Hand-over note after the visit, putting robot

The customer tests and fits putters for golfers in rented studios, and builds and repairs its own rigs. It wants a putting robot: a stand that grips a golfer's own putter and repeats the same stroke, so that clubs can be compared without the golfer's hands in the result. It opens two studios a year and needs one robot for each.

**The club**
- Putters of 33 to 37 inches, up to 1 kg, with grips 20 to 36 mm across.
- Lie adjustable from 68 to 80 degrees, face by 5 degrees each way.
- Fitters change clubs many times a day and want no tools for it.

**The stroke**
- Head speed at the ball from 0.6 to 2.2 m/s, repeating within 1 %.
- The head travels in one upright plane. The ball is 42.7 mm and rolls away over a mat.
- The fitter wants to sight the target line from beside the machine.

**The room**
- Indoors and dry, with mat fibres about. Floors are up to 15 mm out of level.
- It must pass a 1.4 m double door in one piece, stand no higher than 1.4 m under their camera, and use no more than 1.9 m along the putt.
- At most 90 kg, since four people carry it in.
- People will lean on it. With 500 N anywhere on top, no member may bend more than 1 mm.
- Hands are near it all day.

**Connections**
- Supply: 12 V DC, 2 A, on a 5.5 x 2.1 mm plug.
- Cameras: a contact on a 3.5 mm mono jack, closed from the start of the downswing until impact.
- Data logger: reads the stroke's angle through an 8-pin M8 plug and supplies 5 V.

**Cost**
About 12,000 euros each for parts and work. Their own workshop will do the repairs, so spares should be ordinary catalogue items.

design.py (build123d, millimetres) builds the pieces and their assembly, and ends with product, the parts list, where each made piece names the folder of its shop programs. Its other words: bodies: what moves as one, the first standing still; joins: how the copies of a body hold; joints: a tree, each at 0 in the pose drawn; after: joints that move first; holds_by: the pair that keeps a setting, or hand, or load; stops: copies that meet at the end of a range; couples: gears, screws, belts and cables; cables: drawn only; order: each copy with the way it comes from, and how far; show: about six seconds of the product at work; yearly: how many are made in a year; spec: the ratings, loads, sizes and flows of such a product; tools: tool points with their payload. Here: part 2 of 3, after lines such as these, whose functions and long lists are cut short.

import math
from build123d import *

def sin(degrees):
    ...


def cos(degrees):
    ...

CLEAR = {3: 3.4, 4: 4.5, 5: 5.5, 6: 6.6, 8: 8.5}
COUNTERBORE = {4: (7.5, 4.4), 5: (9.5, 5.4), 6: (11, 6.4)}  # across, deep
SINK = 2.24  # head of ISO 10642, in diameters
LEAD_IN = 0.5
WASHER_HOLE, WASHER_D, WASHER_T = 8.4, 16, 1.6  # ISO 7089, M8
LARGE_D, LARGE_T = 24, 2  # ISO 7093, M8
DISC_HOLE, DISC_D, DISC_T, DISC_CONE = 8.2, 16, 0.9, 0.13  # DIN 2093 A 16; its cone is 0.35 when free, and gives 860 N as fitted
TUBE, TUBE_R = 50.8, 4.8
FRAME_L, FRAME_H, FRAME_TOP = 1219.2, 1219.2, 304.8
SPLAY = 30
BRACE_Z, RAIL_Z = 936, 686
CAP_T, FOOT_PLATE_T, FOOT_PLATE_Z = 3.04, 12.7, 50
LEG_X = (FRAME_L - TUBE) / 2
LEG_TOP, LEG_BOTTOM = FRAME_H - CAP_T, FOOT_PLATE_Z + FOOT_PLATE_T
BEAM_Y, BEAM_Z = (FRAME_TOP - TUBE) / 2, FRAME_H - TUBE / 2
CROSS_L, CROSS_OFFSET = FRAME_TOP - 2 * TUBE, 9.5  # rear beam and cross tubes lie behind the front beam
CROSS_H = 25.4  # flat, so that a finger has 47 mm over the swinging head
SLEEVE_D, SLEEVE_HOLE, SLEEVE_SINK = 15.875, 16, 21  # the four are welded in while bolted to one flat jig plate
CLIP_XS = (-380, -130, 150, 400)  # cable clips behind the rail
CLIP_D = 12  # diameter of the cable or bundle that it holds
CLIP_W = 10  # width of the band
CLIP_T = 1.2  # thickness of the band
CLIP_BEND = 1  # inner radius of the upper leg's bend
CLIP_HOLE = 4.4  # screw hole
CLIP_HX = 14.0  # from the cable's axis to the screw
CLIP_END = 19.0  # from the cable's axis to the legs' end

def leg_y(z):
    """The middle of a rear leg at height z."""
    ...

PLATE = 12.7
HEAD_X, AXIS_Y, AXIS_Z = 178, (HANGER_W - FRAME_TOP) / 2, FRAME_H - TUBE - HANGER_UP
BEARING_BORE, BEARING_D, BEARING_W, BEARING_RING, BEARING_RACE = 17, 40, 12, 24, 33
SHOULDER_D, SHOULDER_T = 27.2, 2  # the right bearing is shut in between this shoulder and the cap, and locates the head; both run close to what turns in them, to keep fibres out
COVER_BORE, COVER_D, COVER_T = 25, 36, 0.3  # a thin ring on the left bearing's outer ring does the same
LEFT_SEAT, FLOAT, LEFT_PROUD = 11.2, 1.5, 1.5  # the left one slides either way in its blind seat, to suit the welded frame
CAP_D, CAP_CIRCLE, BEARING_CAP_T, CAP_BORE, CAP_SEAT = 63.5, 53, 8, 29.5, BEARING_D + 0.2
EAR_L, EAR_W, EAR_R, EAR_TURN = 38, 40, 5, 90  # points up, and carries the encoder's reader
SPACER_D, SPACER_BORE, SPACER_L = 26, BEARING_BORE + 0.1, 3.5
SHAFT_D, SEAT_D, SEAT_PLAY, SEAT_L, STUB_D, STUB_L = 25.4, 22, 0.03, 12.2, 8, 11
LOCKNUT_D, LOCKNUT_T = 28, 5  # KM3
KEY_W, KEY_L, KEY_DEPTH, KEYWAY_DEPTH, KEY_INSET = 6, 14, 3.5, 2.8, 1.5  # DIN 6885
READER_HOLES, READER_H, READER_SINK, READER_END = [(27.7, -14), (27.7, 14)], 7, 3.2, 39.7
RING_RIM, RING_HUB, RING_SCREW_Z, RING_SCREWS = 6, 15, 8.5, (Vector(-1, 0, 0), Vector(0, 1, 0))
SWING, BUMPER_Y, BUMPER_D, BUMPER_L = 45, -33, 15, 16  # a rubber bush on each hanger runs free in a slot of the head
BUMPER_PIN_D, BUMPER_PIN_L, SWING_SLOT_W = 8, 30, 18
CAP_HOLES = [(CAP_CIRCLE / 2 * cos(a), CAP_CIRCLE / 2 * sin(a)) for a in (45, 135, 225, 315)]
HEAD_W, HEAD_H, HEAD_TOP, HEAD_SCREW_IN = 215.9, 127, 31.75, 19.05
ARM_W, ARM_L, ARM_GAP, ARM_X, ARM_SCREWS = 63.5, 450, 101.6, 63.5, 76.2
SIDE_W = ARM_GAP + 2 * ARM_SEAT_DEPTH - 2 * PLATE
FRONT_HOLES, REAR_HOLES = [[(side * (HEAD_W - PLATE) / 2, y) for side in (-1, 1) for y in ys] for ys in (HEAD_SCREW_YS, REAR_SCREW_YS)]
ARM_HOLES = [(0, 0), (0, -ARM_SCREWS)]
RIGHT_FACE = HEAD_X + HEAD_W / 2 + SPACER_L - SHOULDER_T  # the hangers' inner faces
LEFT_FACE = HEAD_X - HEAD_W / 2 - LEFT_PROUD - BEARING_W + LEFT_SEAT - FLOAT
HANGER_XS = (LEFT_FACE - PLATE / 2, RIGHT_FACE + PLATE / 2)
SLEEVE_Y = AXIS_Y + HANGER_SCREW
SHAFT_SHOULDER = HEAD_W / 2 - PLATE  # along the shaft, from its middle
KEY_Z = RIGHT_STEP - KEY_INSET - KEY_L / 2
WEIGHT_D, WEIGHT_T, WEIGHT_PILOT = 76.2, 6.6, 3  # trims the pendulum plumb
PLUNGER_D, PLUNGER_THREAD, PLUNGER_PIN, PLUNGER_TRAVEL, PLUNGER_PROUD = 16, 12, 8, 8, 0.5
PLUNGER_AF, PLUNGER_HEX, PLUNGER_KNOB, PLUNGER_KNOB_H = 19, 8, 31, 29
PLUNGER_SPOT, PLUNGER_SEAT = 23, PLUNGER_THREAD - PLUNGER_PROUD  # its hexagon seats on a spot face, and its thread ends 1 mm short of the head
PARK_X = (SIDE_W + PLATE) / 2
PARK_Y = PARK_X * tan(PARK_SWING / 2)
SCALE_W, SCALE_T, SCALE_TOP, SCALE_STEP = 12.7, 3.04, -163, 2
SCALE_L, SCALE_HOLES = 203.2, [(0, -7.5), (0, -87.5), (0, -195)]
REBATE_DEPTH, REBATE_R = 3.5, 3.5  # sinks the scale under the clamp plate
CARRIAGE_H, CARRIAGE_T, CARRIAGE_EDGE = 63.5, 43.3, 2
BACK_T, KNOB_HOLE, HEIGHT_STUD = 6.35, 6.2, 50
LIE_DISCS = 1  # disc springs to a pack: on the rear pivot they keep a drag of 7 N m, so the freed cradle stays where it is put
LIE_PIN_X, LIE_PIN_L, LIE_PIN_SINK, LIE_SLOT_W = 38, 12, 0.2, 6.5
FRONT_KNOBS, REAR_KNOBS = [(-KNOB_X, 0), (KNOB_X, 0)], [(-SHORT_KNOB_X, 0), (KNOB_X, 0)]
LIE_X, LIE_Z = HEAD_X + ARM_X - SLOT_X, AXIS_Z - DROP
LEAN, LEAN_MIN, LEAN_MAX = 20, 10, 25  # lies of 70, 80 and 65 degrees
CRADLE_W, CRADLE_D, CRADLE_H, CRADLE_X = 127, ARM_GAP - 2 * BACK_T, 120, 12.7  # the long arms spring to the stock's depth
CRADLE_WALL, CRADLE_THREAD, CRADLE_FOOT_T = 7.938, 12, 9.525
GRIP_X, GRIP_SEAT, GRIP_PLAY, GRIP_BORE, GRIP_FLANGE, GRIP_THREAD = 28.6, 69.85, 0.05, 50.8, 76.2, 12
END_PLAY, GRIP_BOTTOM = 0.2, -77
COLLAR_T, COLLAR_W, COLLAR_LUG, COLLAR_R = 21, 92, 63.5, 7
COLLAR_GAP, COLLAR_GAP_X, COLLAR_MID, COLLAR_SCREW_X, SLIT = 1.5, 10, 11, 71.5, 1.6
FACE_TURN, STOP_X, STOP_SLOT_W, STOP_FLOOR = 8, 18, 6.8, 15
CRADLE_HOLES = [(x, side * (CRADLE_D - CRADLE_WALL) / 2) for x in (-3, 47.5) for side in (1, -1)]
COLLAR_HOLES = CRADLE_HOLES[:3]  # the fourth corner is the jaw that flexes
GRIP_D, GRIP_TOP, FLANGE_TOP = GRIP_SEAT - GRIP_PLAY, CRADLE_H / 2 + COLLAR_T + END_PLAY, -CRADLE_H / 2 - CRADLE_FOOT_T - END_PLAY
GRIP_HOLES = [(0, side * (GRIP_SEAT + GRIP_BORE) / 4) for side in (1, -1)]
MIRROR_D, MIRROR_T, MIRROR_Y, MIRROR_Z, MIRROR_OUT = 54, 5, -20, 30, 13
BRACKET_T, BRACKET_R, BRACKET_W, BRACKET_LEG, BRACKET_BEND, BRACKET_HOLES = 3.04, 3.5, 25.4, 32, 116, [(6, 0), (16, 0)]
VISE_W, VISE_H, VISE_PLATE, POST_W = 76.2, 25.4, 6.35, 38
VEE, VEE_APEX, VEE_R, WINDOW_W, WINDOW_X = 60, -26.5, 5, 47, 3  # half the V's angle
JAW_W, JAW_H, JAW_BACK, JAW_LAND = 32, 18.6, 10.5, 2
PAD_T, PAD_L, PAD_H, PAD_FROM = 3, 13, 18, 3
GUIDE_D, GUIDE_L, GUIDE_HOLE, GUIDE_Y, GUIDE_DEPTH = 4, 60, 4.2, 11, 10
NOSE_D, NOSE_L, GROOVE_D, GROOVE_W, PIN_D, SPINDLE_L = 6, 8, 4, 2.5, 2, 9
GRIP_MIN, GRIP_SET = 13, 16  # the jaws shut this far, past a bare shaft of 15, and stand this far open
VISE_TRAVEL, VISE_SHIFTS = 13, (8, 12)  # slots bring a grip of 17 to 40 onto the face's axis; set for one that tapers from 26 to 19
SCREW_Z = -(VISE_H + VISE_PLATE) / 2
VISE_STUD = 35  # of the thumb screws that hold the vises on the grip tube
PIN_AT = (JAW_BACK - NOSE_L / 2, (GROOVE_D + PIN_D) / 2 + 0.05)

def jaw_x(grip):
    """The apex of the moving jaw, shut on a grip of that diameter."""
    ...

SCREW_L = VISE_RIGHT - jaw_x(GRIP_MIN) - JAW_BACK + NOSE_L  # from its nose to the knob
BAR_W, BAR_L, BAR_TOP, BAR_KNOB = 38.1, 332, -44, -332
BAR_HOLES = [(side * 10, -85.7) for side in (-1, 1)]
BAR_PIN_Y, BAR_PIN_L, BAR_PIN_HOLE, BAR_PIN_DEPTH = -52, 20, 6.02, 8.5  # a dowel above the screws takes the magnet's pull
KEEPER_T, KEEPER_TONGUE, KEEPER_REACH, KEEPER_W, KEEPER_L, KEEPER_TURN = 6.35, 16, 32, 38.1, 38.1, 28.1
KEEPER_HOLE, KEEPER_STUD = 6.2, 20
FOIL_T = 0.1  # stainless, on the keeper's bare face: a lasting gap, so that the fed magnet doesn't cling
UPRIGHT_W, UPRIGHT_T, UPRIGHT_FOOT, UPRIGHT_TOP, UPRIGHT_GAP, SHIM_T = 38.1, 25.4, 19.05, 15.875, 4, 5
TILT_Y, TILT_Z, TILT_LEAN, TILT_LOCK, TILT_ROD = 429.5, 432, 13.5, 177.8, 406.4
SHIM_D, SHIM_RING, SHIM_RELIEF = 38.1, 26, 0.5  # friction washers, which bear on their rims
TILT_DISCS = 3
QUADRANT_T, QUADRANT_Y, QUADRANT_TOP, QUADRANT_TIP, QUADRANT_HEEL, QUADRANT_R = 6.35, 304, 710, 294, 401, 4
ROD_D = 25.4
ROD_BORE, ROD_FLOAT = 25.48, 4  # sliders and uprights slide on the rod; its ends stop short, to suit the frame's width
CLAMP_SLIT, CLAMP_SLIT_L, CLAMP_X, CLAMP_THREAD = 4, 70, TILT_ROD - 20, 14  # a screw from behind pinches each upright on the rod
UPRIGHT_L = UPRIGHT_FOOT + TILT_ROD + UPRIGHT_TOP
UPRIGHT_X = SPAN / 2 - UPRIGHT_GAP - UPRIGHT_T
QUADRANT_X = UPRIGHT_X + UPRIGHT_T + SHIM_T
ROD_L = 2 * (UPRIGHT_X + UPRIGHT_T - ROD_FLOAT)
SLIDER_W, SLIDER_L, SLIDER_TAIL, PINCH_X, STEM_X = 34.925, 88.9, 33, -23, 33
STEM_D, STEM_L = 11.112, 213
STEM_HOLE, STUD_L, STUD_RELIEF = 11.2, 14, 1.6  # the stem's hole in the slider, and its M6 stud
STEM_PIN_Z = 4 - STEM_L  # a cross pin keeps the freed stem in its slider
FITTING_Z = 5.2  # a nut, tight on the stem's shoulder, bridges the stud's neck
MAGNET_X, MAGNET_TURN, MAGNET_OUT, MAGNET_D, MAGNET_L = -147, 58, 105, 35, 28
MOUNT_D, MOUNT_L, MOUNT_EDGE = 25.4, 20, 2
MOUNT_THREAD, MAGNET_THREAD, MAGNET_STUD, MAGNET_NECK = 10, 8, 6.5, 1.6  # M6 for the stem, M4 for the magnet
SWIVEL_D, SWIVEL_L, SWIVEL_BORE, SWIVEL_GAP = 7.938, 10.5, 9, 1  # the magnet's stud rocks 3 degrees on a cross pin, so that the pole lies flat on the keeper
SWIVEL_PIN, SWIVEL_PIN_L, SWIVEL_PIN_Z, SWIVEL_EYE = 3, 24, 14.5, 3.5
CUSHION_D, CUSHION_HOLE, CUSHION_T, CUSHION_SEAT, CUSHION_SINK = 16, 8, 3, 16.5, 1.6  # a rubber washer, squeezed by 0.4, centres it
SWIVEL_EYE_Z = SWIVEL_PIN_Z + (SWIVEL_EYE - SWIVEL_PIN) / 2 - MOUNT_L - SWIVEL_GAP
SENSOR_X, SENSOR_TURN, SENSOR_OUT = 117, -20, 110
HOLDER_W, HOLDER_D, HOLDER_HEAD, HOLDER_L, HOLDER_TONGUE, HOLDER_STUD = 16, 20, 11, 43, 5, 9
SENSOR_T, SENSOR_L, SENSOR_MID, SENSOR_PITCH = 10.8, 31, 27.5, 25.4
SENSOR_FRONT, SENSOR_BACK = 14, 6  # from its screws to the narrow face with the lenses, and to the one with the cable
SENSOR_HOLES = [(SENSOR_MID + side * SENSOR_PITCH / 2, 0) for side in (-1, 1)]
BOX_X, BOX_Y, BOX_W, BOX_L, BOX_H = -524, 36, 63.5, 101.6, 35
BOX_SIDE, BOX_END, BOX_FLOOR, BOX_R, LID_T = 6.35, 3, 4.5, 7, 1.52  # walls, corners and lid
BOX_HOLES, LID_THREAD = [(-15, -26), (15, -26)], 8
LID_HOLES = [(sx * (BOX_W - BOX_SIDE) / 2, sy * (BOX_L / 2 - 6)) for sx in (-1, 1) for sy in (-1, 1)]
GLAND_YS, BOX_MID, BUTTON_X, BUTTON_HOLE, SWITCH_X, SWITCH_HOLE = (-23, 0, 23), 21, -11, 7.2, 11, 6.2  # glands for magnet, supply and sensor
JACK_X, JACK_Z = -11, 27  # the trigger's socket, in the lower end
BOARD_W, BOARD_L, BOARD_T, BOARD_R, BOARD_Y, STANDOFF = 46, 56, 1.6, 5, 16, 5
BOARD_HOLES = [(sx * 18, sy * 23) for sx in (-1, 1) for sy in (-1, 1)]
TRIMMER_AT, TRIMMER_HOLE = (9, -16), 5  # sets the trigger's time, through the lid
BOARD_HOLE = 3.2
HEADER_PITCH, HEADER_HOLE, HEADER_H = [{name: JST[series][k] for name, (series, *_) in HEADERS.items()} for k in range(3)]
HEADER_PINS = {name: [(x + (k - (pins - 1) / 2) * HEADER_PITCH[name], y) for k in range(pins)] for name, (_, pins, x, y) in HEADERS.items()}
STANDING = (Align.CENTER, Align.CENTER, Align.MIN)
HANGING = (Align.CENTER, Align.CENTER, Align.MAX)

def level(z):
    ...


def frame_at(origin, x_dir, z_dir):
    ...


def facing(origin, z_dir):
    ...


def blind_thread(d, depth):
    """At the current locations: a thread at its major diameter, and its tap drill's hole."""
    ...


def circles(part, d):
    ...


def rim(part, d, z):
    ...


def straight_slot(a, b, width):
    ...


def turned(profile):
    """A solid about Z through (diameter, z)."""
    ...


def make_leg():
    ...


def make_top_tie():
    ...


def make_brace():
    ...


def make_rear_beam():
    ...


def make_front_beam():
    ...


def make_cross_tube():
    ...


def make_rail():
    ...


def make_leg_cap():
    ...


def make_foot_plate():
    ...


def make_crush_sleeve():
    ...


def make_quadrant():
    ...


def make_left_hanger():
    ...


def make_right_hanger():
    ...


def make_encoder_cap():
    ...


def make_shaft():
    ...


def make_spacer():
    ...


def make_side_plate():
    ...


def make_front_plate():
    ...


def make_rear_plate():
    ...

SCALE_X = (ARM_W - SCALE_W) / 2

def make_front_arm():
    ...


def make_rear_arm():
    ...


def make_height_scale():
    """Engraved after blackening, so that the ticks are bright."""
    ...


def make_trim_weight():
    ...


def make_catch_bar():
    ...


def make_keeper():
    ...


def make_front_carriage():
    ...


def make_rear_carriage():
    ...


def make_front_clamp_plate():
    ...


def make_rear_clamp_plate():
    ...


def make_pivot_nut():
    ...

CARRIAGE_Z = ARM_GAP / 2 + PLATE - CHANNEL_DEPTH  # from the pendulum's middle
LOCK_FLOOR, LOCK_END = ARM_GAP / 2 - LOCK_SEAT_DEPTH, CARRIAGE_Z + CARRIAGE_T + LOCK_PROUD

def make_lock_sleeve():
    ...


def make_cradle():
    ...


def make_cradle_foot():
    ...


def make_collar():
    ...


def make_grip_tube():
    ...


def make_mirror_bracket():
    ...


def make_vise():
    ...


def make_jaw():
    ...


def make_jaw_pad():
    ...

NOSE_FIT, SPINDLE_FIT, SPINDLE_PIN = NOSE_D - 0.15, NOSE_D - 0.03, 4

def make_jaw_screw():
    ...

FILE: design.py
# ---------------------------------------------------------------- release rod
def upright_outline():
    with BuildSketch(mode=Mode.PRIVATE) as outline:
        with Locations((-UPRIGHT_FOOT, 0)):
            Rectangle(UPRIGHT_L, UPRIGHT_W, align=(Align.MIN, Align.CENTER))
    return outline.sketch


def upright_slit():
    return straight_slot((TILT_ROD - CLAMP_SLIT_L, 0), (TILT_ROD - ROD_D / 4, 0), CLAMP_SLIT)


CLAMP_AT = (CLAMP_X, -UPRIGHT_W / 2, UPRIGHT_T / 2)


def make_upright():
    with BuildPart() as upright:
        extrude(upright_outline(), UPRIGHT_T)
        with Locations((0, 0), (TILT_LOCK, 0)):
            Hole(8 / 2)
        with Locations((TILT_ROD, 0)):
            Hole(ROD_BORE / 2)
        chamfer(circles(upright, ROD_BORE), LEAD_IN)
        extrude(upright_slit(), UPRIGHT_T, dir=(0, 0, 1), mode=Mode.SUBTRACT)
        with Locations(facing(CLAMP_AT, (0, -1, 0))):
            CounterBoreHole(CLEAR[6] / 2, COUNTERBORE[6][0] / 2, COUNTERBORE[6][1], UPRIGHT_W / 2)
            blind_thread(6, UPRIGHT_W / 2 + CLAMP_THREAD)
    return upright.part


def make_tilt_shim():
    with BuildPart() as shim:
        Cylinder(SHIM_D / 2, SHIM_T, align=STANDING)
        Hole(WASHER_HOLE / 2)
        with Locations(level(SHIM_T), facing((0, 0, 0), (0, 0, -1))):
            Hole(SHIM_RING / 2, SHIM_RELIEF)
    return shim.part


def make_rod():
    with BuildPart() as rod:
        Cylinder(ROD_D / 2, ROD_L)
    return rod.part


SLIDER_NOSE = SLIDER_L - SLIDER_TAIL


def make_slider():
    with BuildPart() as slider:
        with Locations((-SLIDER_TAIL, 0)):
            Box(SLIDER_L, SLIDER_W, SLIDER_W, align=(Align.MIN, Align.CENTER, Align.CENTER))
        Hole(ROD_BORE / 2)
        chamfer(circles(slider, ROD_BORE), LEAD_IN)
        Box(SLIDER_L, SLIT, SLIDER_W, align=(Align.MAX, Align.CENTER, Align.CENTER), mode=Mode.SUBTRACT)
        with Locations(Plane.XZ.offset(SLIDER_W / 2)):
            with Locations((STEM_X, 0)):
                Hole(STEM_HOLE / 2)
            with Locations((PINCH_X, 0)):
                CounterBoreHole(6 / 2, CLEAR[6] / 2, SLIDER_W / 2)
        with Locations(Plane.YZ.offset(SLIDER_NOSE)):
            Hole(6 / 2, SLIDER_NOSE - STEM_X)
    return slider.part


STUD_ROOT, STEM_TIP = 4.6, 1
STEM_END = [(STEM_D, -LEAD_IN), (STEM_D - 1, 0), (STUD_ROOT, 0), (STUD_ROOT, STUD_RELIEF), (6, STUD_RELIEF), (6, STUD_L - 0.7), (STUD_ROOT, STUD_L)]


def make_stem():
    with BuildPart() as stem:
        add(turned([(0, -STEM_L), (STEM_D - 2 * STEM_TIP, -STEM_L), (STEM_D, STEM_TIP - STEM_L), *STEM_END, (0, STUD_L)]))
        with Locations(facing((0, 0, STEM_PIN_Z), (1, 0, 0))):
            Hole(PIN_D / 2)
    return stem.part


def make_magnet_mount():
    with BuildPart() as mount:
        Cylinder(MOUNT_D / 2, MOUNT_L, align=STANDING)
        chamfer(rim(mount, MOUNT_D, 0), MOUNT_EDGE)
        chamfer(rim(mount, MOUNT_D, MOUNT_L), LEAD_IN)
        Hole(6 / 2)
        with Locations(level(MOUNT_L)):
            CounterBoreHole(SWIVEL_BORE / 2, CUSHION_SEAT / 2, CUSHION_SINK, MOUNT_L - MOUNT_THREAD)
        with Locations(facing((0, 0, SWIVEL_PIN_Z), (1, 0, 0))):
            Hole(SWIVEL_PIN / 2)
    return mount.part


NECK_D = 3
SWIVEL_END = [(SWIVEL_D, 0), (NECK_D, 0), (NECK_D, MAGNET_NECK), (4, MAGNET_NECK), (4, MAGNET_STUD - LEAD_IN), (NECK_D, MAGNET_STUD)]


def make_magnet_stud():
    """Its shoulder seats on the magnet's back."""
    with BuildPart() as swivel:
        add(turned([(0, -SWIVEL_L), (SWIVEL_D - 2 * LEAD_IN, -SWIVEL_L), (SWIVEL_D, LEAD_IN - SWIVEL_L), *SWIVEL_END, (0, MAGNET_STUD)]))
        with Locations(facing((0, 0, SWIVEL_EYE_Z), (1, 0, 0))):
            Hole(SWIVEL_EYE / 2)
    return swivel.part


def cushion_outline():
    with BuildSketch(mode=Mode.PRIVATE) as outline:
        Circle(CUSHION_D / 2)
        Circle(CUSHION_HOLE / 2, mode=Mode.SUBTRACT)
    return outline.sketch


def make_magnet_cushion():
    with BuildPart() as cushion:
        extrude(cushion_outline(), CUSHION_T)
    return cushion.part


def holder_outline(length):
    with BuildSketch(mode=Mode.PRIVATE) as outline:
        Rectangle(length, HOLDER_D, align=(Align.MIN, Align.CENTER))
    return outline.sketch


def make_sensor_holder():
    with BuildPart() as holder:
        extrude(holder_outline(HOLDER_HEAD), HOLDER_W)
        extrude(holder_outline(HOLDER_L), HOLDER_TONGUE)
        with Locations(*SENSOR_HOLES):
            Hole(3 / 2)
        with Locations(facing((0, 0, HOLDER_STUD), (-1, 0, 0))):
            Hole(6 / 2, HOLDER_HEAD)
    return holder.part


# ---------------------------------------------------------------- release box
def box_outline():
    with BuildSketch(mode=Mode.PRIVATE) as outline:
        RectangleRounded(BOX_W, BOX_L, 3)
    return outline.sketch


def box_room():
    with BuildSketch(mode=Mode.PRIVATE) as room:
        RectangleRounded(BOX_W - 2 * BOX_SIDE, BOX_L - 2 * BOX_END, BOX_R)
    return room.sketch


BOARD_SCREWS = [(x, BOARD_Y + y) for x, y in BOARD_HOLES]


def make_release_box():
    with BuildPart() as box:
        extrude(box_outline(), BOX_H)
        with BuildSketch(level(BOX_FLOOR)):
            add(box_room())
        extrude(amount=BOX_H, mode=Mode.SUBTRACT)
        with Locations(*BOX_HOLES):
            Hole(CLEAR[4] / 2)
        with Locations(*BOARD_SCREWS):
            Hole(3 / 2)
        with Locations(level(BOX_H)), Locations(*LID_HOLES):
            blind_thread(3, LID_THREAD)
        with Locations(Plane.YZ.offset(BOX_W / 2)), Locations(*[(y, BOX_MID) for y in GLAND_YS]):
            Hole(12 / 2, BOX_SIDE + 1)
        for x, d in ((BUTTON_X, BUTTON_HOLE), (SWITCH_X, SWITCH_HOLE)):
            with Locations(Plane.XZ.offset(BOX_L / 2)), Locations((x, BOX_MID)):
                Hole(d / 2, BOX_END + 1)
        with Locations(facing((JACK_X, BOX_L / 2, JACK_Z), (0, 1, 0))):
            Hole(SWITCH_HOLE / 2, BOX_END + 1)
    return box.part


def lid_outline():
    with BuildSketch(mode=Mode.PRIVATE) as outline:
        add(box_outline())
        with Locations(*LID_HOLES):
            Circle(CLEAR[3] / 2, mode=Mode.SUBTRACT)
        with Locations((0, BOARD_Y)), Locations(TRIMMER_AT):
            Circle(TRIMMER_HOLE / 2, mode=Mode.SUBTRACT)
    return outline.sketch


def make_box_lid():
    with BuildPart() as lid:
        extrude(lid_outline(), LID_T)
    return lid.part


def make_release_board():
    with BuildPart() as board:
        with BuildSketch():
            RectangleRounded(BOARD_W, BOARD_L, BOARD_R)
            with Locations(*BOARD_HOLES):
                Circle(BOARD_HOLE / 2, mode=Mode.SUBTRACT)
            for name, pins in HEADER_PINS.items():
                with Locations(*pins):
                    Circle(HEADER_HOLE[name] / 2, mode=Mode.SUBTRACT)
        extrude(amount=BOARD_T)
    return board.part


# ---------------------------------------------------------------- bought parts
def hexagon(across, z0, z1):
    with BuildPart(mode=Mode.PRIVATE) as prism:
        with BuildSketch(level(z0)):
            RegularPolygon(across / 2, 6, major_radius=False)
        extrude(amount=z1 - z0)
    return prism.part


def shank(d, length):
    return [(0, -length), (d - 1.2, -length), (d, 0.6 - length)]


def make_cap_screw(d, length):
    head, key = {3: (5.5, 2.5), 4: (7, 3), 5: (8.5, 4), 6: (10, 5), 8: (13, 6)}[d]
    with BuildPart() as screw:
        add(turned([*shank(d, length), (d, 0), (head, 0), (head, 0.9 * d), (0.9 * head, d), (0, d)]))
        add(hexagon(key, 0.45 * d, d), mode=Mode.SUBTRACT)
    return screw.part


def make_sunk_screw(d, length):
    with BuildPart() as screw:
        add(turned([*shank(d, length), (d, (1 - SINK) * d / 2), (SINK * d, 0), (0, 0)]))
        add(hexagon({3: 2, 4: 2.5}[d], -0.44 * d, 0), mode=Mode.SUBTRACT)
    return screw.part


def make_button_screw(d, length):
    head, high = 1.9 * d, 0.55 * d
    with BuildPart() as screw:
        with BuildSketch(Plane.XZ):
            with BuildLine():
                Polyline((0.2 * head, high), (0, high), *[(across / 2, z) for across, z in shank(d, length)], (d / 2, 0), (head / 2, 0), (head / 2, 0.15 * high))
                RadiusArc((0.2 * head, high), (head / 2, 0.15 * high), 0.6 * head)
            make_face()
        revolve(axis=Axis.Z)
        add(hexagon({3: 2, 4: 2.5}[d], 0.4 * high, high), mode=Mode.SUBTRACT)
    return screw.part


def make_hex_bolt(d, length):
    across, high = {6: (10, 4), 8: (13, 5.3)}[d]
    with BuildPart() as bolt:
        add(turned([*shank(d, length), (d, 0), (0, 0)]))
        add(hexagon(across, 0, high))
    return bolt.part


def make_set_screw(d, length):
    with BuildPart() as screw:
        add(turned([*shank(d, length), (d, 0), (0, 0)]))
        add(hexagon(d / 2, -length / 2, 0), mode=Mode.SUBTRACT)
    return screw.part


def make_nut(d, across, high, collar=0):
    with BuildPart() as nut:
        add(hexagon(across, 0, high))
        if collar:
            with Locations(level(high)):
                Cone(0.47 * across, 0.4 * across, collar, align=STANDING)
        Hole(d / 2)
    return nut.part


def make_ring(bore, outside, high):
    with BuildPart() as ring:
        Cylinder(outside / 2, high, align=STANDING)
        Hole(bore / 2)
    return ring.part


def make_dowel(d, length):
    return turned([(0, 0), (0.8 * d, 0), (d, 0.1 * d), (d, length - 0.1 * d), (0.8 * d, length), (0, length)])


def make_spring_pin(length, d=PIN_D):
    with BuildPart() as pin:
        add(make_dowel(d, length))
        Hole(0.3 * d)
        Box(d, d / 8, length, align=(Align.MIN, Align.CENTER, Align.MIN), mode=Mode.SUBTRACT)
    return pin.part


def make_outer_ring():
    """With the cage, which doesn't touch the inner ring."""
    inner, race = BEARING_RING + 0.2, BEARING_RACE
    return turned([(race, 0), (BEARING_D, 0), (BEARING_D, BEARING_W), (race, BEARING_W), (race, BEARING_W - 1), (inner, BEARING_W - 1), (inner, 1), (race, 1)])


def make_shaft_nut():
    with BuildPart() as nut:
        add(turned([(BEARING_BORE, 0), (BEARING_RING, 0), (LOCKNUT_D, 1.2), (LOCKNUT_D, LOCKNUT_T), (BEARING_BORE, LOCKNUT_T)]))
        with PolarLocations(LOCKNUT_D / 2, 4):
            Box(4, 4, 2 * LOCKNUT_T, mode=Mode.SUBTRACT)
    return nut.part


def make_disc_spring():
    return turned([(DISC_D, 0), (DISC_D, DISC_T), (DISC_HOLE, DISC_T + DISC_CONE), (DISC_HOLE, DISC_CONE)])


def make_plunger_body():
    with BuildPart() as body:
        add(turned([*shank(PLUNGER_D, PLUNGER_THREAD), (PLUNGER_D, 0), (0, 0)]))
        add(hexagon(PLUNGER_AF, 0, PLUNGER_HEX))
        Hole(PLUNGER_PIN / 2 + 0.03)
    return body.part


def make_plunger_pin():
    low, r, high = PLUNGER_HEX + 0.3, PLUNGER_KNOB / 2, PLUNGER_KNOB_H
    with BuildPart() as plunger:
        with BuildSketch(Plane.XZ):
            with BuildLine():
                neck = Spline((0.62 * r, low), (0.94 * r, low + 0.55 * high), tangents=((-0.1, 1), (1, 0.9)))
                brim = ThreePointArc(neck @ 1, (r, low + 0.65 * high), (0.93 * r, low + 0.76 * high))
                crown = Spline(brim @ 1, (0, low + high), tangents=((-0.6, 0.5), (-1, 0)))
                Polyline(crown @ 1, *[(d / 2, z) for d, z in shank(PLUNGER_PIN, PLUNGER_THREAD + PLUNGER_TRAVEL)], (PLUNGER_PIN / 2, low), neck @ 0)
            make_face()
        revolve(axis=Axis.Z)
    return plunger.part


def make_keeper_foil():
    with BuildPart() as foil:
        Box(FOIL_T, KEEPER_W, KEEPER_L, align=(Align.MIN, Align.CENTER, Align.MIN))
    return foil.part


def make_key():
    with BuildPart() as key:
        with BuildSketch():
            SlotOverall(KEY_L, KEY_W)
        extrude(amount=KEY_W)
    return key.part


def make_encoder_ring():
    with BuildPart() as ring:
        add(turned([(STUB_D, 0), (20.4, 0), (20.4, RING_RIM), (RING_HUB, RING_RIM), (RING_HUB, STUB_L), (STUB_D, STUB_L)]))
        with Locations(*[facing(out * RING_HUB / 2 + Vector(0, 0, RING_SCREW_Z), out) for out in RING_SCREWS]):
            Hole(3 / 2, 5)
    return ring.part


def make_encoder_reader():
    with BuildPart() as reader:
        with BuildSketch(), Locations((10.7, 0)):
            RectangleRounded(25, 35, 1.5, align=(Align.MIN, Align.CENTER))
        extrude(amount=READER_H)
        for wide, deep in ((CLEAR[3], READER_H), (5.8, READER_SINK)):  # slots that set the air gap
            with BuildSketch(level(READER_H)), Locations(*READER_HOLES):
                SlotCenterToCenter(2, wide)
            extrude(amount=-deep, mode=Mode.SUBTRACT)
        with Locations(facing((READER_END, 0, READER_H / 2), (1, 0, 0))):
            Cylinder(3, 4, align=HANGING)
    return reader.part


FOOT_M = 10  # thread diameter, M
FOOT_PITCH = 1.5  # thread pitch
FOOT_STUD = 60  # length of thread above the base
FOOT_D = 50  # base diameter
FOOT_H = 14  # height from the floor to the base's top
FOOT_RIM = 5  # height of the base's rim
FOOT_AF = 17  # hexagon on the base, across flats
FOOT_HEX = 7  # height of that hexagon


def make_foot_stud():
    with BuildPart() as stud:
        with Locations((0, 0, 3 - FOOT_H)):  # moulded into the base to 3 mm above the floor
            Cylinder(FOOT_M / 2, FOOT_STUD + FOOT_H - 3, align=(Align.CENTER, Align.CENTER, Align.MIN))
        chamfer(stud.edges().sort_by(Axis.Z)[-1], FOOT_PITCH * 0.6)
    return stud.part


def make_foot_base():
    with BuildPart() as base:
        with Locations((0, 0, -FOOT_H)):
            Cylinder(FOOT_D / 2, FOOT_RIM, align=(Align.CENTER, Align.CENTER, Align.MIN))
            fillet(base.edges().sort_by(Axis.Z)[-1], FOOT_RIM * 0.4)
            chamfer(base.edges().sort_by(Axis.Z)[0], 0.6)
            with Locations((0, 0, FOOT_RIM)):
                Cone(FOOT_D * 0.36, FOOT_AF * 0.58, 2, align=(Align.CENTER, Align.CENTER, Align.MIN))
        with BuildSketch():
            RegularPolygon(FOOT_AF / 2, 6, major_radius=False)
        extrude(amount=-FOOT_HEX)
        with Locations((0, 0, 3 - FOOT_H)):
            Cylinder(FOOT_M / 2, FOOT_H, align=(Align.CENTER, Align.CENTER, Align.MIN), mode=Mode.SUBTRACT)
    return base.part


def make_round_knob(d, high, edge, stud, socket=False, m=6):
    """A plain round grip on a stud; with a socket, it is run up by hand and tightened with a 5 mm key."""
    with BuildPart() as knob:
        with Locations(level(1)):
            Cylinder(d / 2, high - 1, align=STANDING)
        fillet(knob.edges().sort_by(Axis.Z)[-1], edge)
        add(turned([*shank(m, stud), (m, 0), (12, 0), (12, 1), (0, 1)]))
        if socket:
            add(hexagon(5, high - 4, high), mode=Mode.SUBTRACT)
    return knob.part


LOBE_HUB, LOBE_HUB_L, LOBE_STUD = 19, 20, 60


def make_lobe_grip():
    with BuildPart() as grip:
        with BuildSketch(level(LOBE_HUB_L)) as lobes:
            Circle(18.5)
            with PolarLocations(27, 3, 30):
                Circle(19.5, mode=Mode.SUBTRACT)
            fillet(lobes.vertices(), 1.5)
        extrude(amount=10)
        fillet(grip.edges().group_by(Axis.Z)[-1], 1)
    return grip.part


def make_lobe_hub():
    return turned([*shank(8, LOBE_STUD), (8, 0), (LOBE_HUB - 2, 0), (LOBE_HUB, 1), (LOBE_HUB, LOBE_HUB_L - 3), (14, LOBE_HUB_L), (0, LOBE_HUB_L)])


def make_star_knob(d, high, hub, bore, depth, pinned=False):
    with BuildPart() as knob:
        with BuildSketch(level(high / 2)) as star:
            Circle(d / 2)
            with PolarLocations(0.58 * d, 5):
                Circle(0.19 * d, mode=Mode.SUBTRACT)
            fillet(star.vertices(), 0.06 * d)
        extrude(amount=high / 2)
        fillet(knob.edges().group_by(Axis.Z)[-1], 0.04 * d)
        Cylinder(hub / 2, high / 2, align=STANDING)
        Hole(bore / 2, depth)
        if pinned:
            with Locations(facing((0, 0, SPINDLE_PIN), (1, 0, 0))):
                Hole(PIN_D / 2)
    return knob.part


def make_mirror_rim():
    return turned([(0, 0), (MIRROR_D, 0), (MIRROR_D, MIRROR_T), (MIRROR_D - 4, MIRROR_T), (MIRROR_D - 4, 2), (0, 2)])


def make_mirror_glass():
    return turned([(0, 2), (MIRROR_D - 4, 2), (MIRROR_D - 4, MIRROR_T - 0.5), (0, MIRROR_T - 0.5)])


POLE_T = 5


def make_magnet_shell():
    return turned([(4, 0), (MAGNET_D - 2, 0), (MAGNET_D, 1), (MAGNET_D, MAGNET_L - POLE_T), (0, MAGNET_L - POLE_T), (0, MAGNET_THREAD), (4, MAGNET_THREAD)])


def make_magnet_pole():
    back, groove = MAGNET_L - POLE_T, MAGNET_L - 0.5
    return turned([(0, back), (MAGNET_D, back), (MAGNET_D, MAGNET_L), (26, MAGNET_L), (26, groove), (14, groove), (14, MAGNET_L), (0, MAGNET_L)])


def make_sensor():
    with BuildPart() as sensor:
        with BuildSketch(), Locations((SENSOR_MID, -SENSOR_FRONT)):
            RectangleRounded(SENSOR_L, SENSOR_FRONT + SENSOR_BACK, 1.5, align=(Align.CENTER, Align.MIN))
        extrude(amount=SENSOR_T)
        with Locations(*SENSOR_HOLES):
            Hole(3.2 / 2)
        with Locations(*[facing((SENSOR_MID + side * 4.5, -SENSOR_FRONT, SENSOR_T / 2), (0, -1, 0)) for side in (-1, 1)]):
            Hole(3.5, 0.5)  # sending and receiving lenses, toward the catch bar
    return sensor.part


def make_plug(d, length):
    """The cable leaves at z = 0."""
    return turned([(0, 0), (0.45 * d, 0), (0.6 * d, 0.2 * length), (d, 0.25 * length), (d, 0.85 * length), (0.6 * d, 0.85 * length), (0.6 * d, length), (0.5 * d, length), (0.5 * d, 0.87 * length), (0, 0.87 * length)])


JACK_GRIP, JACK_PIN = 22, 13


def make_jack_plug():
    """The cable leaves at z = 0."""
    tip = JACK_GRIP + JACK_PIN
    return turned([(0, 0), (5.5, 0), (6, 6), (9, 8), (9, JACK_GRIP), (3.5, JACK_GRIP), (3.5, tip - 4.5), (2.5, tip - 4), (3.2, tip - 1.5), (1.5, tip), (0, tip)])


STRAP_BUNDLE, STRAP_W, STRAP_T, STRAP_TAIL = 13.5, 2.5, 1, 16


def make_cable_tie():
    with BuildPart() as tie:
        with BuildSketch():
            Circle(STRAP_BUNDLE / 2 + STRAP_T)
            with Locations((STRAP_BUNDLE / 2, 0)):
                Rectangle(STRAP_TAIL, STRAP_T, align=(Align.MIN, Align.CENTER))
            Circle(STRAP_BUNDLE / 2, mode=Mode.SUBTRACT)
        extrude(amount=STRAP_W / 2, both=True)
        with Locations((STRAP_BUNDLE / 2, 0)):
            Box(3.6, 5, 4.7, align=(Align.MIN, Align.CENTER, Align.CENTER))
    return tie.part


def make_clip_band():
    r, b = CLIP_D / 2 + CLIP_T / 2, CLIP_BEND + CLIP_T / 2  # to the middle of the band: the loop, the upper leg's bend
    zl, zu = r + CLIP_T / 2, 1.5 * CLIP_T + 0.2
    fall = math.asin((zl - zu - b) / (r + b))
    xb = (r + b) * math.cos(fall)
    deg = math.degrees(fall)
    with BuildPart() as band:
        with BuildLine(Plane.XZ) as path:
            Line((CLIP_END, CLIP_T / 2), (0, CLIP_T / 2))
            CenterArc((0, zl), r, -90, -270 - deg)
            CenterArc((xb, zu + b), b, 180 - deg, 90 + deg)
            Line((xb, zu), (CLIP_END, zu))
        with BuildSketch(Plane(origin=(CLIP_END, 0, CLIP_T / 2), x_dir=(0, 1, 0), z_dir=(-1, 0, 0))):
            Rectangle(CLIP_W, CLIP_T)
        sweep(path=path.line)
        with Locations((CLIP_HX, 0)):
            Cylinder(CLIP_HOLE / 2, 10, mode=Mode.SUBTRACT)
        fillet(band.edges().filter_by(Axis.Z).group_by(Axis.X)[-1], 0.4 * CLIP_W)  # the legs' rounded ends
    return band.part


def make_gland():
    with BuildPart() as gland:
        add(turned([(0, -8), (12, -8), (12, 5.5), (16.7, 5.5), (16.7, 17), (12, 22), (0, 22)]))
        add(hexagon(15, 0, 3.5))
        Hole(3.25)
    return gland.part


LEAD_D, LEAD_PITCH, CORE_D = 1.6, 2.6, 1.1


def make_gland_insert():
    with BuildPart() as insert:
        Cylinder(3.7, 8, align=STANDING)  # as it is before the gland squeezes it
        with GridLocations(0, LEAD_PITCH, 1, 2):
            Hole(LEAD_D / 2)
    return insert.part


def make_push_button():
    with BuildPart() as button:
        add(turned([(0, -14), (9.5, -14), (9.5, -BOX_END), (7, -BOX_END), (7, 4), (4, 4), (4, 8), (0, 8)]))
        with Locations((-2, 0, -14), (2, 0, -14)):
            Box(2, 0.6, 5, align=HANGING)
    return button.part


SWITCH_TAGS = [(x, 0, -BOX_END - 13.9) for x in (0, -4.7)]


def make_toggle_switch():
    with BuildPart() as switch:
        add(turned([(0, -BOX_END), (6, -BOX_END), (6, 6), (2.2, 6), (3, 15.5), (2, 16.5), (0, 16.5)]))
        with Locations(level(-BOX_END)):
            Box(13.2, 7.9, 9.7, align=HANGING)
        with Locations(*SWITCH_TAGS):
            Box(0.8, 2, 4.2, align=STANDING)
    return switch.part


JACK_NOSE = 2.5
JACK_TAGS = [(x, 0, -BOX_END - 13) for x in (-2, 2)]


def make_jack_socket():
    with BuildPart() as socket:
        add(turned([(0, -BOX_END - 9), (8, -BOX_END - 9), (8, -BOX_END), (6, -BOX_END), (6, JACK_NOSE), (3.6, JACK_NOSE), (3.6, -BOX_END - 8), (0, -BOX_END - 8)]))
        with Locations(*JACK_TAGS):
            Box(0.5, 2, 4, align=STANDING)
    return socket.part


# ---------------------------------------------------------------- places
X, Y, Z = Vector(1, 0, 0), Vector(0, 1, 0), Vector(0, 0, 1)
FLIP = Rot(180, 0, 0)
DOWN_LEG, OFF_LEG = Vector(0, sin(SPLAY), -cos(SPLAY)), Vector(0, cos(SPLAY), sin(SPLAY))
CORNERS = [Pos(end * LEG_X, 0, 0) * Rot(0, 0, turn) for end in (1, -1) for turn in (0, 180)]  # right rear, right front, left rear, left front
LEG_MID = (LEG_TOP + LEG_BOTTOM) / 2
SLEEVES = [Pos(x, y, FRAME_H) for y in (-BEAM_Y, SLEEVE_Y) for x in HANGER_XS]
RAIL = frame_at((0, leg_y(RAIL_Z), RAIL_Z), X, OFF_LEG)
RAIL_BACK = RAIL * Pos(0, 0, TUBE / 2)
BOX = RAIL_BACK * Pos(BOX_X, BOX_Y, 0)
BOARD = BOX * Pos(0, BOARD_Y, BOX_FLOOR + STANDOFF)
GLANDS = [BOX * facing((BOX_W / 2, y, BOX_MID), X) for y in GLAND_YS]
BUTTON, SWITCH = [BOX * frame_at((x, -BOX_L / 2, BOX_MID), X, -Y) for x in (BUTTON_X, SWITCH_X)]
JACK = BOX * frame_at((JACK_X, BOX_L / 2, JACK_Z), X, Y)

RIGHT_HANGER, LEFT_HANGER = frame_at((RIGHT_FACE, AXIS_Y, AXIS_Z), Y, X), frame_at((LEFT_FACE, AXIS_Y, AXIS_Z), -Y, -X)
HANGERS = [LEFT_HANGER, RIGHT_HANGER]
BEARINGS = [LEFT_HANGER * Pos(0, 0, LEFT_SEAT - FLOAT - BEARING_W), RIGHT_HANGER * Pos(0, 0, SHOULDER_T)]
ENCODER = RIGHT_HANGER * Location((0, 0, PLATE + BEARING_CAP_T), EAR_TURN)
PARK = RIGHT_HANGER * Pos(PARK_X, -PARK_Y, 0)
PLUNGER = PARK * Pos(0, 0, PLUNGER_SEAT)
BUMPERS = [hanger * Pos(0, BUMPER_Y, 0) * FLIP for hanger in HANGERS]
SHAFT = frame_at((HEAD_X, AXIS_Y, AXIS_Z), Y, X)
FRONT, REAR = frame_at((HEAD_X, AXIS_Y, AXIS_Z), X, -Y), frame_at((HEAD_X, AXIS_Y, AXIS_Z), -X, Y)
FRONT_ARM, REAR_ARM = FRONT * Pos(ARM_X, 0, ARM_GAP / 2), REAR * Pos(-ARM_X, 0, ARM_GAP / 2)
SCALE = REAR_ARM * Pos(SCALE_X, SCALE_TOP, REBATE_DEPTH) * Rot(0, 180, 0)
BAR = SHAFT * Pos(0, 0, -SHAFT_SHOULDER)
KEEPER = BAR * Pos(0, BAR_KNOB, PLATE) * FLIP
SIDES = [frame_at((LIE_X, AXIS_Y, LIE_Z), X, way) for way in (-Y, Y)]  # front, rear
CRADLE = Location((LIE_X, AXIS_Y, LIE_Z), (0, LEAN, 0))
ALONG_CLUB, ACROSS_CLUB = Vector(sin(LEAN), 0, cos(LEAN)), Vector(cos(LEAN), 0, -sin(LEAN))
COLLAR = CRADLE * Pos(0, 0, CRADLE_H / 2)
COLLAR_KNOB = COLLAR * frame_at((COLLAR_SCREW_X, -COLLAR_LUG / 2, COLLAR_MID), X, -Y)
LOBE_KNOBS = [SIDES[0] * Location((0, 0, LOCK_END), -10), COLLAR_KNOB * Pos(0, 0, WASHER_T)]  # lie, face
GRIP = CRADLE * Pos(GRIP_X, 0, 0)
VISES = [GRIP * Pos(shift, 0, z) for shift, z in zip(VISE_SHIFTS, (GRIP_TOP + VISE_H, GRIP_BOTTOM))]  # upper, lower
VISE_ENDS = [GRIP * Pos(0, 0, GRIP_TOP + VISE_H), GRIP * Pos(0, 0, GRIP_BOTTOM - VISE_H) * FLIP]  # their outer faces

JAWS = [vise * Pos(jaw_x(GRIP_SET), 0, SCREW_Z) for vise in VISES]
JAW_SCREWS = [jaw * frame_at((JAW_BACK - NOSE_L, 0, 0), Z, X) for jaw in JAWS]
PADS = [frame_at((along * cos(VEE), side * along * sin(VEE), 0), (cos(VEE), side * sin(VEE), 0), (sin(VEE), -side * cos(VEE), 0)) for along in [PAD_FROM + PAD_L / 2] for side in (1, -1)]
BRACKET = CRADLE * frame_at((CRADLE_X + CRADLE_W / 2, MIRROR_Y, MIRROR_Z), -Y, X)
MIRROR = BRACKET * Pos(BRACKET_LEG, 0, BRACKET_R + BRACKET_T) * Rot(0, -BRACKET_BEND, 0) * Pos(MIRROR_OUT, 0, -BRACKET_R - BRACKET_T) * FLIP

UP_UPRIGHT = Vector(0, -sin(TILT_LEAN), cos(TILT_LEAN))
UPRIGHTS = [frame_at((x, TILT_Y, TILT_Z), UP_UPRIGHT, X) for x in (UPRIGHT_X, -UPRIGHT_X - UPRIGHT_T)]  # right, left
TILT_PIVOTS = [frame_at((end * UPRIGHT_X, TILT_Y, TILT_Z), UP_UPRIGHT, X * end) for end in (1, -1)]
TILT_LOCKS = [pivot * Pos(TILT_LOCK, 0, 0) for pivot in TILT_PIVOTS]
OUTSIDE_QUADRANT = UPRIGHT_T + SHIM_T + QUADRANT_T
SPRING_STACKS = [*[(pivot * Pos(0, 0, OUTSIDE_QUADRANT), TILT_DISCS) for pivot in TILT_PIVOTS], (SIDES[1] * Pos(0, 0, LOCK_END), LIE_DISCS)]
ROD = Vector(0, TILT_Y, TILT_Z) + UP_UPRIGHT * TILT_ROD
SLIDERS = [frame_at(ROD + X * x, (0, -cos(turn), sin(turn)), X) for x, turn in ((MAGNET_X, MAGNET_TURN), (SENSOR_X, SENSOR_TURN))]
STEMS = [slider * frame_at((STEM_X, out, 0), X, Y) for slider, out in zip(SLIDERS, (MAGNET_OUT, SENSOR_OUT))]
MOUNT = STEMS[0] * Pos(0, 0, FITTING_Z)
MAGNET = MOUNT * Pos(0, 0, MOUNT_L + SWIVEL_GAP)
HOLDER = SLIDERS[1] * frame_at((STEM_X - HOLDER_STUD, SENSOR_OUT + FITTING_Z, 0), Y, X)
SENSOR = HOLDER * Pos(0, 0, HOLDER_TONGUE)
TOP_COIL, TOP_COIL_AXES, TIED_AT, LAY = Pos(200, 0, FRAME_H + 2.8), (65, 130), 225, 2.4  # the encoder's spare lead; LAY is half the way from turn to turn
CABLE_TIE = TOP_COIL * frame_at((TOP_COIL_AXES[0] * cos(TIED_AT), TOP_COIL_AXES[1] * sin(TIED_AT), 1.5 * LAY), (-2, -1, 3), (1, -2, 0))
ENCODER_PLUG = facing((262, -50, 1243), X)
TRIGGER_PLUGS = [JACK * Pos(0, 0, JACK_NOSE + JACK_GRIP) * FLIP, facing((580, 318, 714), (-1, -3, -4))]  # in the box, free for the cameras
SUPPLY_PLUG = facing((565, 850, 6), X)


def point(place, x=0, y=0, z=0):
    return (place * Pos(x, y, z)).position


def way(place, x, y, z):
    return point(place, x, y, z) - point(place)


def stack_height(nested):
    """Two packs of disc springs, cone to cone, between two large washers."""
    return 2 * (LARGE_T + nested * DISC_T + DISC_CONE)


def stacked_discs(place, nested):
    top = place * Pos(0, 0, stack_height(nested)) * FLIP
    return [end * Pos(0, 0, LARGE_T + k * DISC_T) for end, ks in ((place, range(nested)), (top, reversed(range(nested)))) for k in ks]


if __name__ == "__main__":
    leg, leg_cap, foot_plate, quadrant, sleeve, cross_tube = make_leg(), make_leg_cap(), make_foot_plate(), make_quadrant(), make_crush_sleeve(), make_cross_tube()
    tie, brace, side_plate, lock_sleeve = make_top_tie(), make_brace(), make_side_plate(), make_lock_sleeve()
    pivot_nut, vise, jaw, pad, jaw_screw = make_pivot_nut(), make_vise(), make_jaw(), make_jaw_pad(), make_jaw_screw()
    upright, tilt_shim, slider, stem = make_upright(), make_tilt_shim(), make_slider(), make_stem()
    assembly = Compound(children=[
        *[corner * frame_at((0, leg_y(LEG_MID), LEG_MID), DOWN_LEG, X) * leg for corner in CORNERS],  # Leg
        *[corner * Pos(0, leg_y(LEG_TOP), LEG_TOP) * leg_cap for corner in CORNERS],  # Leg cap
        *[corner * Pos(0, leg_y(LEG_BOTTOM), FOOT_PLATE_Z) * foot_plate for corner in CORNERS],  # Foot plate
        *[corner * Pos(0, leg_y(LEG_BOTTOM), FOOT_H) * make_foot_stud() for corner in CORNERS],  # Foot stud
        *[corner * Pos(0, leg_y(LEG_BOTTOM), FOOT_H) * make_foot_base() for corner in CORNERS],  # Foot base
        *[corner * Pos(0, leg_y(LEG_BOTTOM), FOOT_PLATE_Z) * FLIP * make_nut(10, 16, 5) for corner in CORNERS],  # Foot nut
        *[frame_at((end * LEG_X, 0, BEAM_Z), Y, X) * tie for end in (1, -1)],  # Top tie
        *[frame_at((end * LEG_X, 0, BRACE_Z), Y, X) * brace for end in (1, -1)],  # Brace
        frame_at((0, -BEAM_Y, BEAM_Z), X, -Y) * make_front_beam(),  # Front beam-1
        frame_at((0, BEAM_Y, BEAM_Z), X, -Y) * make_rear_beam(),  # Rear beam-1
        *[frame_at((x + end * CROSS_OFFSET, 0, FRAME_H - CROSS_H / 2), Y, X * -end) * cross_tube for x, end in zip(HANGER_XS, (-1, 1))],  # Cross tube
        *[place * sleeve for place in SLEEVES],  # Crush sleeve
        RAIL * make_rail(),  # Rail-1
        *[frame_at((x, TILT_Y, TILT_Z), Y, X) * quadrant for x in (QUADRANT_X, -QUADRANT_X - QUADRANT_T)],  # Quadrant
        LEFT_HANGER * make_left_hanger(),  # Left hanger-1
        RIGHT_HANGER * make_right_hanger(),  # Right hanger-1
        *[place * Pos(0, 0, -SLEEVE_SINK) * make_cap_screw(6, 45) for place in SLEEVES],  # Hanger screw
        *[place * make_outer_ring() for place in BEARINGS],  # Bearing outer ring
        *[place * make_ring(BEARING_BORE, BEARING_RING, BEARING_W) for place in BEARINGS],  # Bearing inner ring
        BEARINGS[0] * Pos(0, 0, -COVER_T) * make_ring(COVER_BORE, COVER_D, COVER_T),  # Bearing cover-1
        PLUNGER * make_plunger_body(),  # Plunger body-1
        PLUNGER * make_plunger_pin(),  # Plunger pin-1
        ENCODER * Pos(0, 0, -BEARING_CAP_T) * make_encoder_cap(),  # Encoder cap-1
        *[ENCODER * Pos(*hole) * make_sunk_screw(4, 16) for hole in CAP_HOLES],  # Cap screw
        ENCODER * make_encoder_reader(),  # Encoder reader-1
        *[ENCODER * Pos(*hole, READER_H - READER_SINK) * make_cap_screw(3, 10) for hole in READER_HOLES],  # Reader screw
        ENCODER * make_encoder_ring(),  # Encoder ring-1
        *[ENCODER * facing(out * (STUB_D / 2 + 4) + Z * RING_SCREW_Z, out) * make_set_screw(3, 4) for out in RING_SCREWS],  # Ring screw
        *[place * make_ring(BUMPER_PIN_D, BUMPER_D, BUMPER_L) for place in BUMPERS],  # Bumper
        *[place * Pos(0, 0, -PLATE) * make_dowel(BUMPER_PIN_D, BUMPER_PIN_L) for place in BUMPERS],  # Bumper pin
        SHAFT * make_shaft(),  # Shaft-1
        *[SHAFT * frame_at((SEAT_D / 2 - KEY_DEPTH, 0, z), Z, X) * make_key() for z in (-KEY_Z, KEY_Z)],  # Key
        BEARINGS[1] * Pos(0, 0, -SPACER_L) * make_spacer(),  # Spacer-1
        BEARINGS[1] * Pos(0, 0, BEARING_W) * make_shaft_nut(),  # Shaft nut-1
        *[SHAFT * Pos(0, 0, z) * side_plate for z in (-HEAD_W / 2, SHAFT_SHOULDER)],  # Side plate
        FRONT * Pos(0, 0, SIDE_W / 2) * make_front_plate(),  # Front plate-1
        REAR * Pos(0, 0, SIDE_W / 2) * make_rear_plate(),  # Rear plate-1
        *[face * Pos(*hole, SIDE_W / 2 + PLATE - COUNTERBORE[5][1]) * make_cap_screw(5, 20) for face, holes in ((FRONT, FRONT_HOLES), (REAR, REAR_HOLES)) for hole in holes],  # Head screw
        FRONT_ARM * make_front_arm(),  # Front arm-1
        REAR_ARM * make_rear_arm(),  # Rear arm-1
        *[arm * Pos(*hole, PLATE - COUNTERBORE[6][1]) * make_cap_screw(6, 16) for arm, holes in ((FRONT_ARM, ARM_HOLES), (REAR_ARM, ARM_HOLES[1:])) for hole in holes],  # Arm screw
        REAR_ARM * Pos(0, 0, PLATE) * make_trim_weight(),  # Trim weight-1
        REAR_ARM * Pos(0, 0, PLATE + WEIGHT_T) * make_cap_screw(6, 30),  # Weight screw-1
        SCALE * make_height_scale(),  # Height scale-1
        *[SCALE * Pos(*hole, SCALE_T) * make_sunk_screw(3, 10) for hole in SCALE_HOLES],  # Scale screw
        BAR * make_catch_bar(),  # Catch bar-1
        *[BAR * Pos(*hole, -PLATE) * FLIP * make_cap_screw(6, 25) for hole in BAR_HOLES],  # Bar screw
        BAR * Pos(0, BAR_PIN_Y, PLATE - BAR_PIN_L) * make_dowel(6, BAR_PIN_L),  # Bar pin-1
        KEEPER * make_keeper(),  # Keeper-1
        KEEPER * Pos(KEEPER_REACH + KEEPER_T, 0, -KEEPER_T) * make_keeper_foil(),  # Keeper foil-1
        KEEPER * Pos(0, 0, PLATE) * make_round_knob(35, 14, 8, KEEPER_STUD),  # Keeper knob-1
        SIDES[0] * Pos(0, 0, CARRIAGE_Z) * make_front_carriage(),  # Front carriage-1
        SIDES[1] * Pos(0, 0, CARRIAGE_Z) * make_rear_carriage(),  # Rear carriage-1
        SIDES[0] * Pos(0, 0, CRADLE_D / 2) * make_front_clamp_plate(),  # Front clamp plate-1
        SIDES[1] * Pos(0, 0, CRADLE_D / 2) * make_rear_clamp_plate(),  # Rear clamp plate-1
        *[side * Pos(LIE_PIN_X, 0, ARM_GAP / 2 - LIE_PIN_SINK - LIE_PIN_L) * make_dowel(6, LIE_PIN_L) for side in SIDES],  # Lie pin
        *[side * Pos(0, 0, LOCK_FLOOR) * lock_sleeve for side in SIDES],  # Lock sleeve
        *[side * Pos(*hole, CARRIAGE_Z + CARRIAGE_T) * make_round_knob(36, 29, 2.5, HEIGHT_STUD) for side, knobs in zip(SIDES, (FRONT_KNOBS, REAR_KNOBS)) for hole in knobs],  # Height knob
        CRADLE * make_cradle(),  # Cradle-1
        *[side * Pos(0, 0, CRADLE_D / 2 - CRADLE_WALL) * pivot_nut for side in SIDES],  # Pivot nut
        *[place * make_lobe_grip() for place in LOBE_KNOBS],  # Lock knob
        *[place * make_lobe_hub() for place in LOBE_KNOBS],  # Lock knob hub
        SIDES[1] * Pos(0, 0, LOCK_END + stack_height(LIE_DISCS)) * make_cap_screw(8, 65),  # Drag screw-1
        CRADLE * Pos(0, 0, -CRADLE_H / 2 - CRADLE_FOOT_T) * make_cradle_foot(),  # Cradle foot-1
        *[CRADLE * Pos(*hole, -CRADLE_H / 2 - CRADLE_FOOT_T) * FLIP * make_cap_screw(4, 20) for hole in CRADLE_HOLES],  # Cradle screw
        COLLAR * make_collar(),  # Collar-1
        *[COLLAR * Pos(*hole, COLLAR_T - COUNTERBORE[4][1]) * make_cap_screw(4, 25) for hole in COLLAR_HOLES],  # Collar screw
        COLLAR * facing((GRIP_X + STOP_X, -COLLAR_W / 2, COLLAR_MID), -Y) * make_hex_bolt(6, 25),  # Face stop-1
        BRACKET * make_mirror_bracket(),  # Mirror bracket-1
        *[BRACKET * Pos(*hole, BRACKET_T) * make_button_screw(4, 10) for hole in BRACKET_HOLES],  # Bracket screw
        MIRROR * make_mirror_rim(),  # Mirror rim-1
        MIRROR * make_mirror_glass(),  # Mirror glass-1
        GRIP * make_grip_tube(),  # Grip tube-1
        *[place * vise for place in VISES],  # Vise
        *[place * Pos(*hole) * make_round_knob(16, 12, 1.5, VISE_STUD, m=5) for place in VISE_ENDS for hole in GRIP_HOLES],  # Vise knob
        *[place * jaw for place in JAWS],  # Jaw
        *[place * Pos(VEE_APEX, 0, SCREW_Z) * flank * pad for place in VISES for flank in PADS],  # Jaw pad
        *[place * Rot(0, 0, 180) * flank * pad for place in JAWS for flank in PADS],  # Jaw pad
        *[place * facing((JAW_BACK - GUIDE_DEPTH, y, 0), X) * make_dowel(GUIDE_D, GUIDE_L) for place in JAWS for y in (-GUIDE_Y, GUIDE_Y)],  # Jaw guide
        *[place * Pos(*PIN_AT, -8) * make_spring_pin(16) for place in JAWS],  # Jaw pin
        *[place * jaw_screw for place in JAW_SCREWS],  # Jaw screw
        *[place * Pos(0, 0, SCREW_L) * make_star_knob(22, 16, 12, NOSE_D, 10, pinned=True) for place in JAW_SCREWS],  # Jaw knob
        *[place * facing((-6, 0, SCREW_L + SPINDLE_PIN), X) * make_spring_pin(12) for place in JAW_SCREWS],  # Knob pin
        *[place * upright for place in UPRIGHTS],  # Upright
        facing(ROD, X) * make_rod(),  # Rod-1
        *[place * facing(CLAMP_AT, -Y) * Pos(0, 0, -COUNTERBORE[6][1]) * make_cap_screw(6, 25) for place in UPRIGHTS],  # Rod screw
        *[place * FLIP * make_hex_bolt(8, 60) for place in TILT_PIVOTS],  # Pivot bolt
        *[place * FLIP * make_hex_bolt(8, 50) for place in TILT_LOCKS],  # Tilt bolt
        *[place * Pos(0, 0, UPRIGHT_T) * tilt_shim for place in TILT_PIVOTS + TILT_LOCKS],  # Tilt shim
        *[place * Pos(0, 0, z) * make_ring(WASHER_HOLE, LARGE_D, LARGE_T) for place, nested in SPRING_STACKS for z in (0, stack_height(nested) - LARGE_T)],  # Large washer
        *[place * make_disc_spring() for stack in SPRING_STACKS for place in stacked_discs(*stack)],  # Disc spring
        *[place * Pos(0, 0, OUTSIDE_QUADRANT) * make_ring(WASHER_HOLE, WASHER_D, WASHER_T) for place in TILT_LOCKS],  # Washer
        COLLAR_KNOB * make_ring(WASHER_HOLE, WASHER_D, WASHER_T),  # Washer-3
        *[place * Pos(0, 0, OUTSIDE_QUADRANT + stack_height(TILT_DISCS)) * make_nut(8, 13, 6.8, 2.4) for place in TILT_PIVOTS],  # Tilt nut
        *[place * Pos(0, 0, OUTSIDE_QUADRANT + WASHER_T) * make_star_knob(40, 26, 14, 8, 13) for place in TILT_LOCKS],  # Tilt knob
        *[place * slider for place in SLIDERS],  # Slider
        *[place * facing((PINCH_X, -SLIDER_W / 2, 0), -Y) * make_round_knob(15, 20, 1.5, 30, socket=True) for place in SLIDERS],  # Pinch knob
        *[place * facing((STEM_X + STEM_D / 2 + 20, 0, 0), X) * make_round_knob(17, 8, 2, 20, socket=True) for place in SLIDERS],  # Stem knob
        *[place * stem for place in STEMS],  # Stem
        *[place * facing((-8, 0, STEM_PIN_Z), X) * make_spring_pin(16) for place in STEMS],  # Stem pin
        *[place * make_nut(6, 10, FITTING_Z) for place in STEMS],  # Stem nut
        MOUNT * make_magnet_mount(),  # Magnet mount-1
        MAGNET * make_magnet_stud(),  # Magnet stud-1
        MOUNT * facing((-SWIVEL_PIN_L / 2, 0, SWIVEL_PIN_Z), X) * make_spring_pin(SWIVEL_PIN_L, SWIVEL_PIN),  # Swivel pin-1
        MOUNT * Pos(0, 0, MOUNT_L - CUSHION_SINK) * make_magnet_cushion(),  # Magnet cushion-1
        MAGNET * make_magnet_shell(),  # Magnet shell-1
        MAGNET * make_magnet_pole(),  # Magnet pole-1
        HOLDER * make_sensor_holder(),  # Sensor holder-1
        SENSOR * make_sensor(),  # Sensor-1
        *[SENSOR * Pos(*hole, SENSOR_T) * make_cap_screw(3, 16) for hole in SENSOR_HOLES],  # Sensor screw
        BOX * make_release_box(),  # Release box-1
        *[BOX * Pos(*hole, BOX_FLOOR) * make_button_screw(4, 10) for hole in BOX_HOLES],  # Box screw
        *[BOX * Pos(*hole, BOX_FLOOR) * make_ring(3.2, 6, STANDOFF) for hole in BOARD_SCREWS],  # Board spacer
        BOARD * make_release_board(),  # Release board-1
        *[BOARD * Pos(*hole, BOARD_T) * make_button_screw(3, 10) for hole in BOARD_HOLES],  # Board screw
        *[place * make_gland() for place in GLANDS],  # Gland
        GLANDS[0] * Pos(0, 0, 12) * make_gland_insert(),  # Gland insert-1
        BUTTON * make_push_button(),  # Release button-1
        BUTTON * make_nut(7, 10, 2),  # Button nut-1
        SWITCH * make_toggle_switch(),  # Power switch-1
        SWITCH * make_nut(6, 8, 2),  # Switch nut-1
        JACK * make_jack_socket(),  # Trigger socket-1
        JACK * make_nut(6, 8, 2),  # Socket nut-1
        BOX * Pos(0, 0, BOX_H) * make_box_lid(),  # Box lid-1
        *[BOX * Pos(*hole, BOX_H + LID_T) * make_button_screw(3, 8) for hole in LID_HOLES],  # Lid screw
        *[RAIL_BACK * Location((x, 0, 0), 90) * make_clip_band() for x in CLIP_XS],  # Cable clip
        *[RAIL_BACK * Pos(x, CLIP_HX, 2 * CLIP_T + 0.2) * make_button_screw(4, 8) for x in CLIP_XS],  # Clip screw
        CABLE_TIE * make_cable_tie(),  # Cable tie-1
        ENCODER_PLUG * make_plug(9, 32),  # Encoder plug-1
        *[place * make_jack_plug() for place in TRIGGER_PLUGS],  # Trigger plug
        SUPPLY_PLUG * make_plug(12, 40),  # Supply socket-1
    ])


# ---------------------------------------------------------------- product
def each(name, last, first=1):
    return [f"{name}-{k}" for k in range(first, last + 1)]


def one(*names):
    return [f"{name}-1" for name in names]
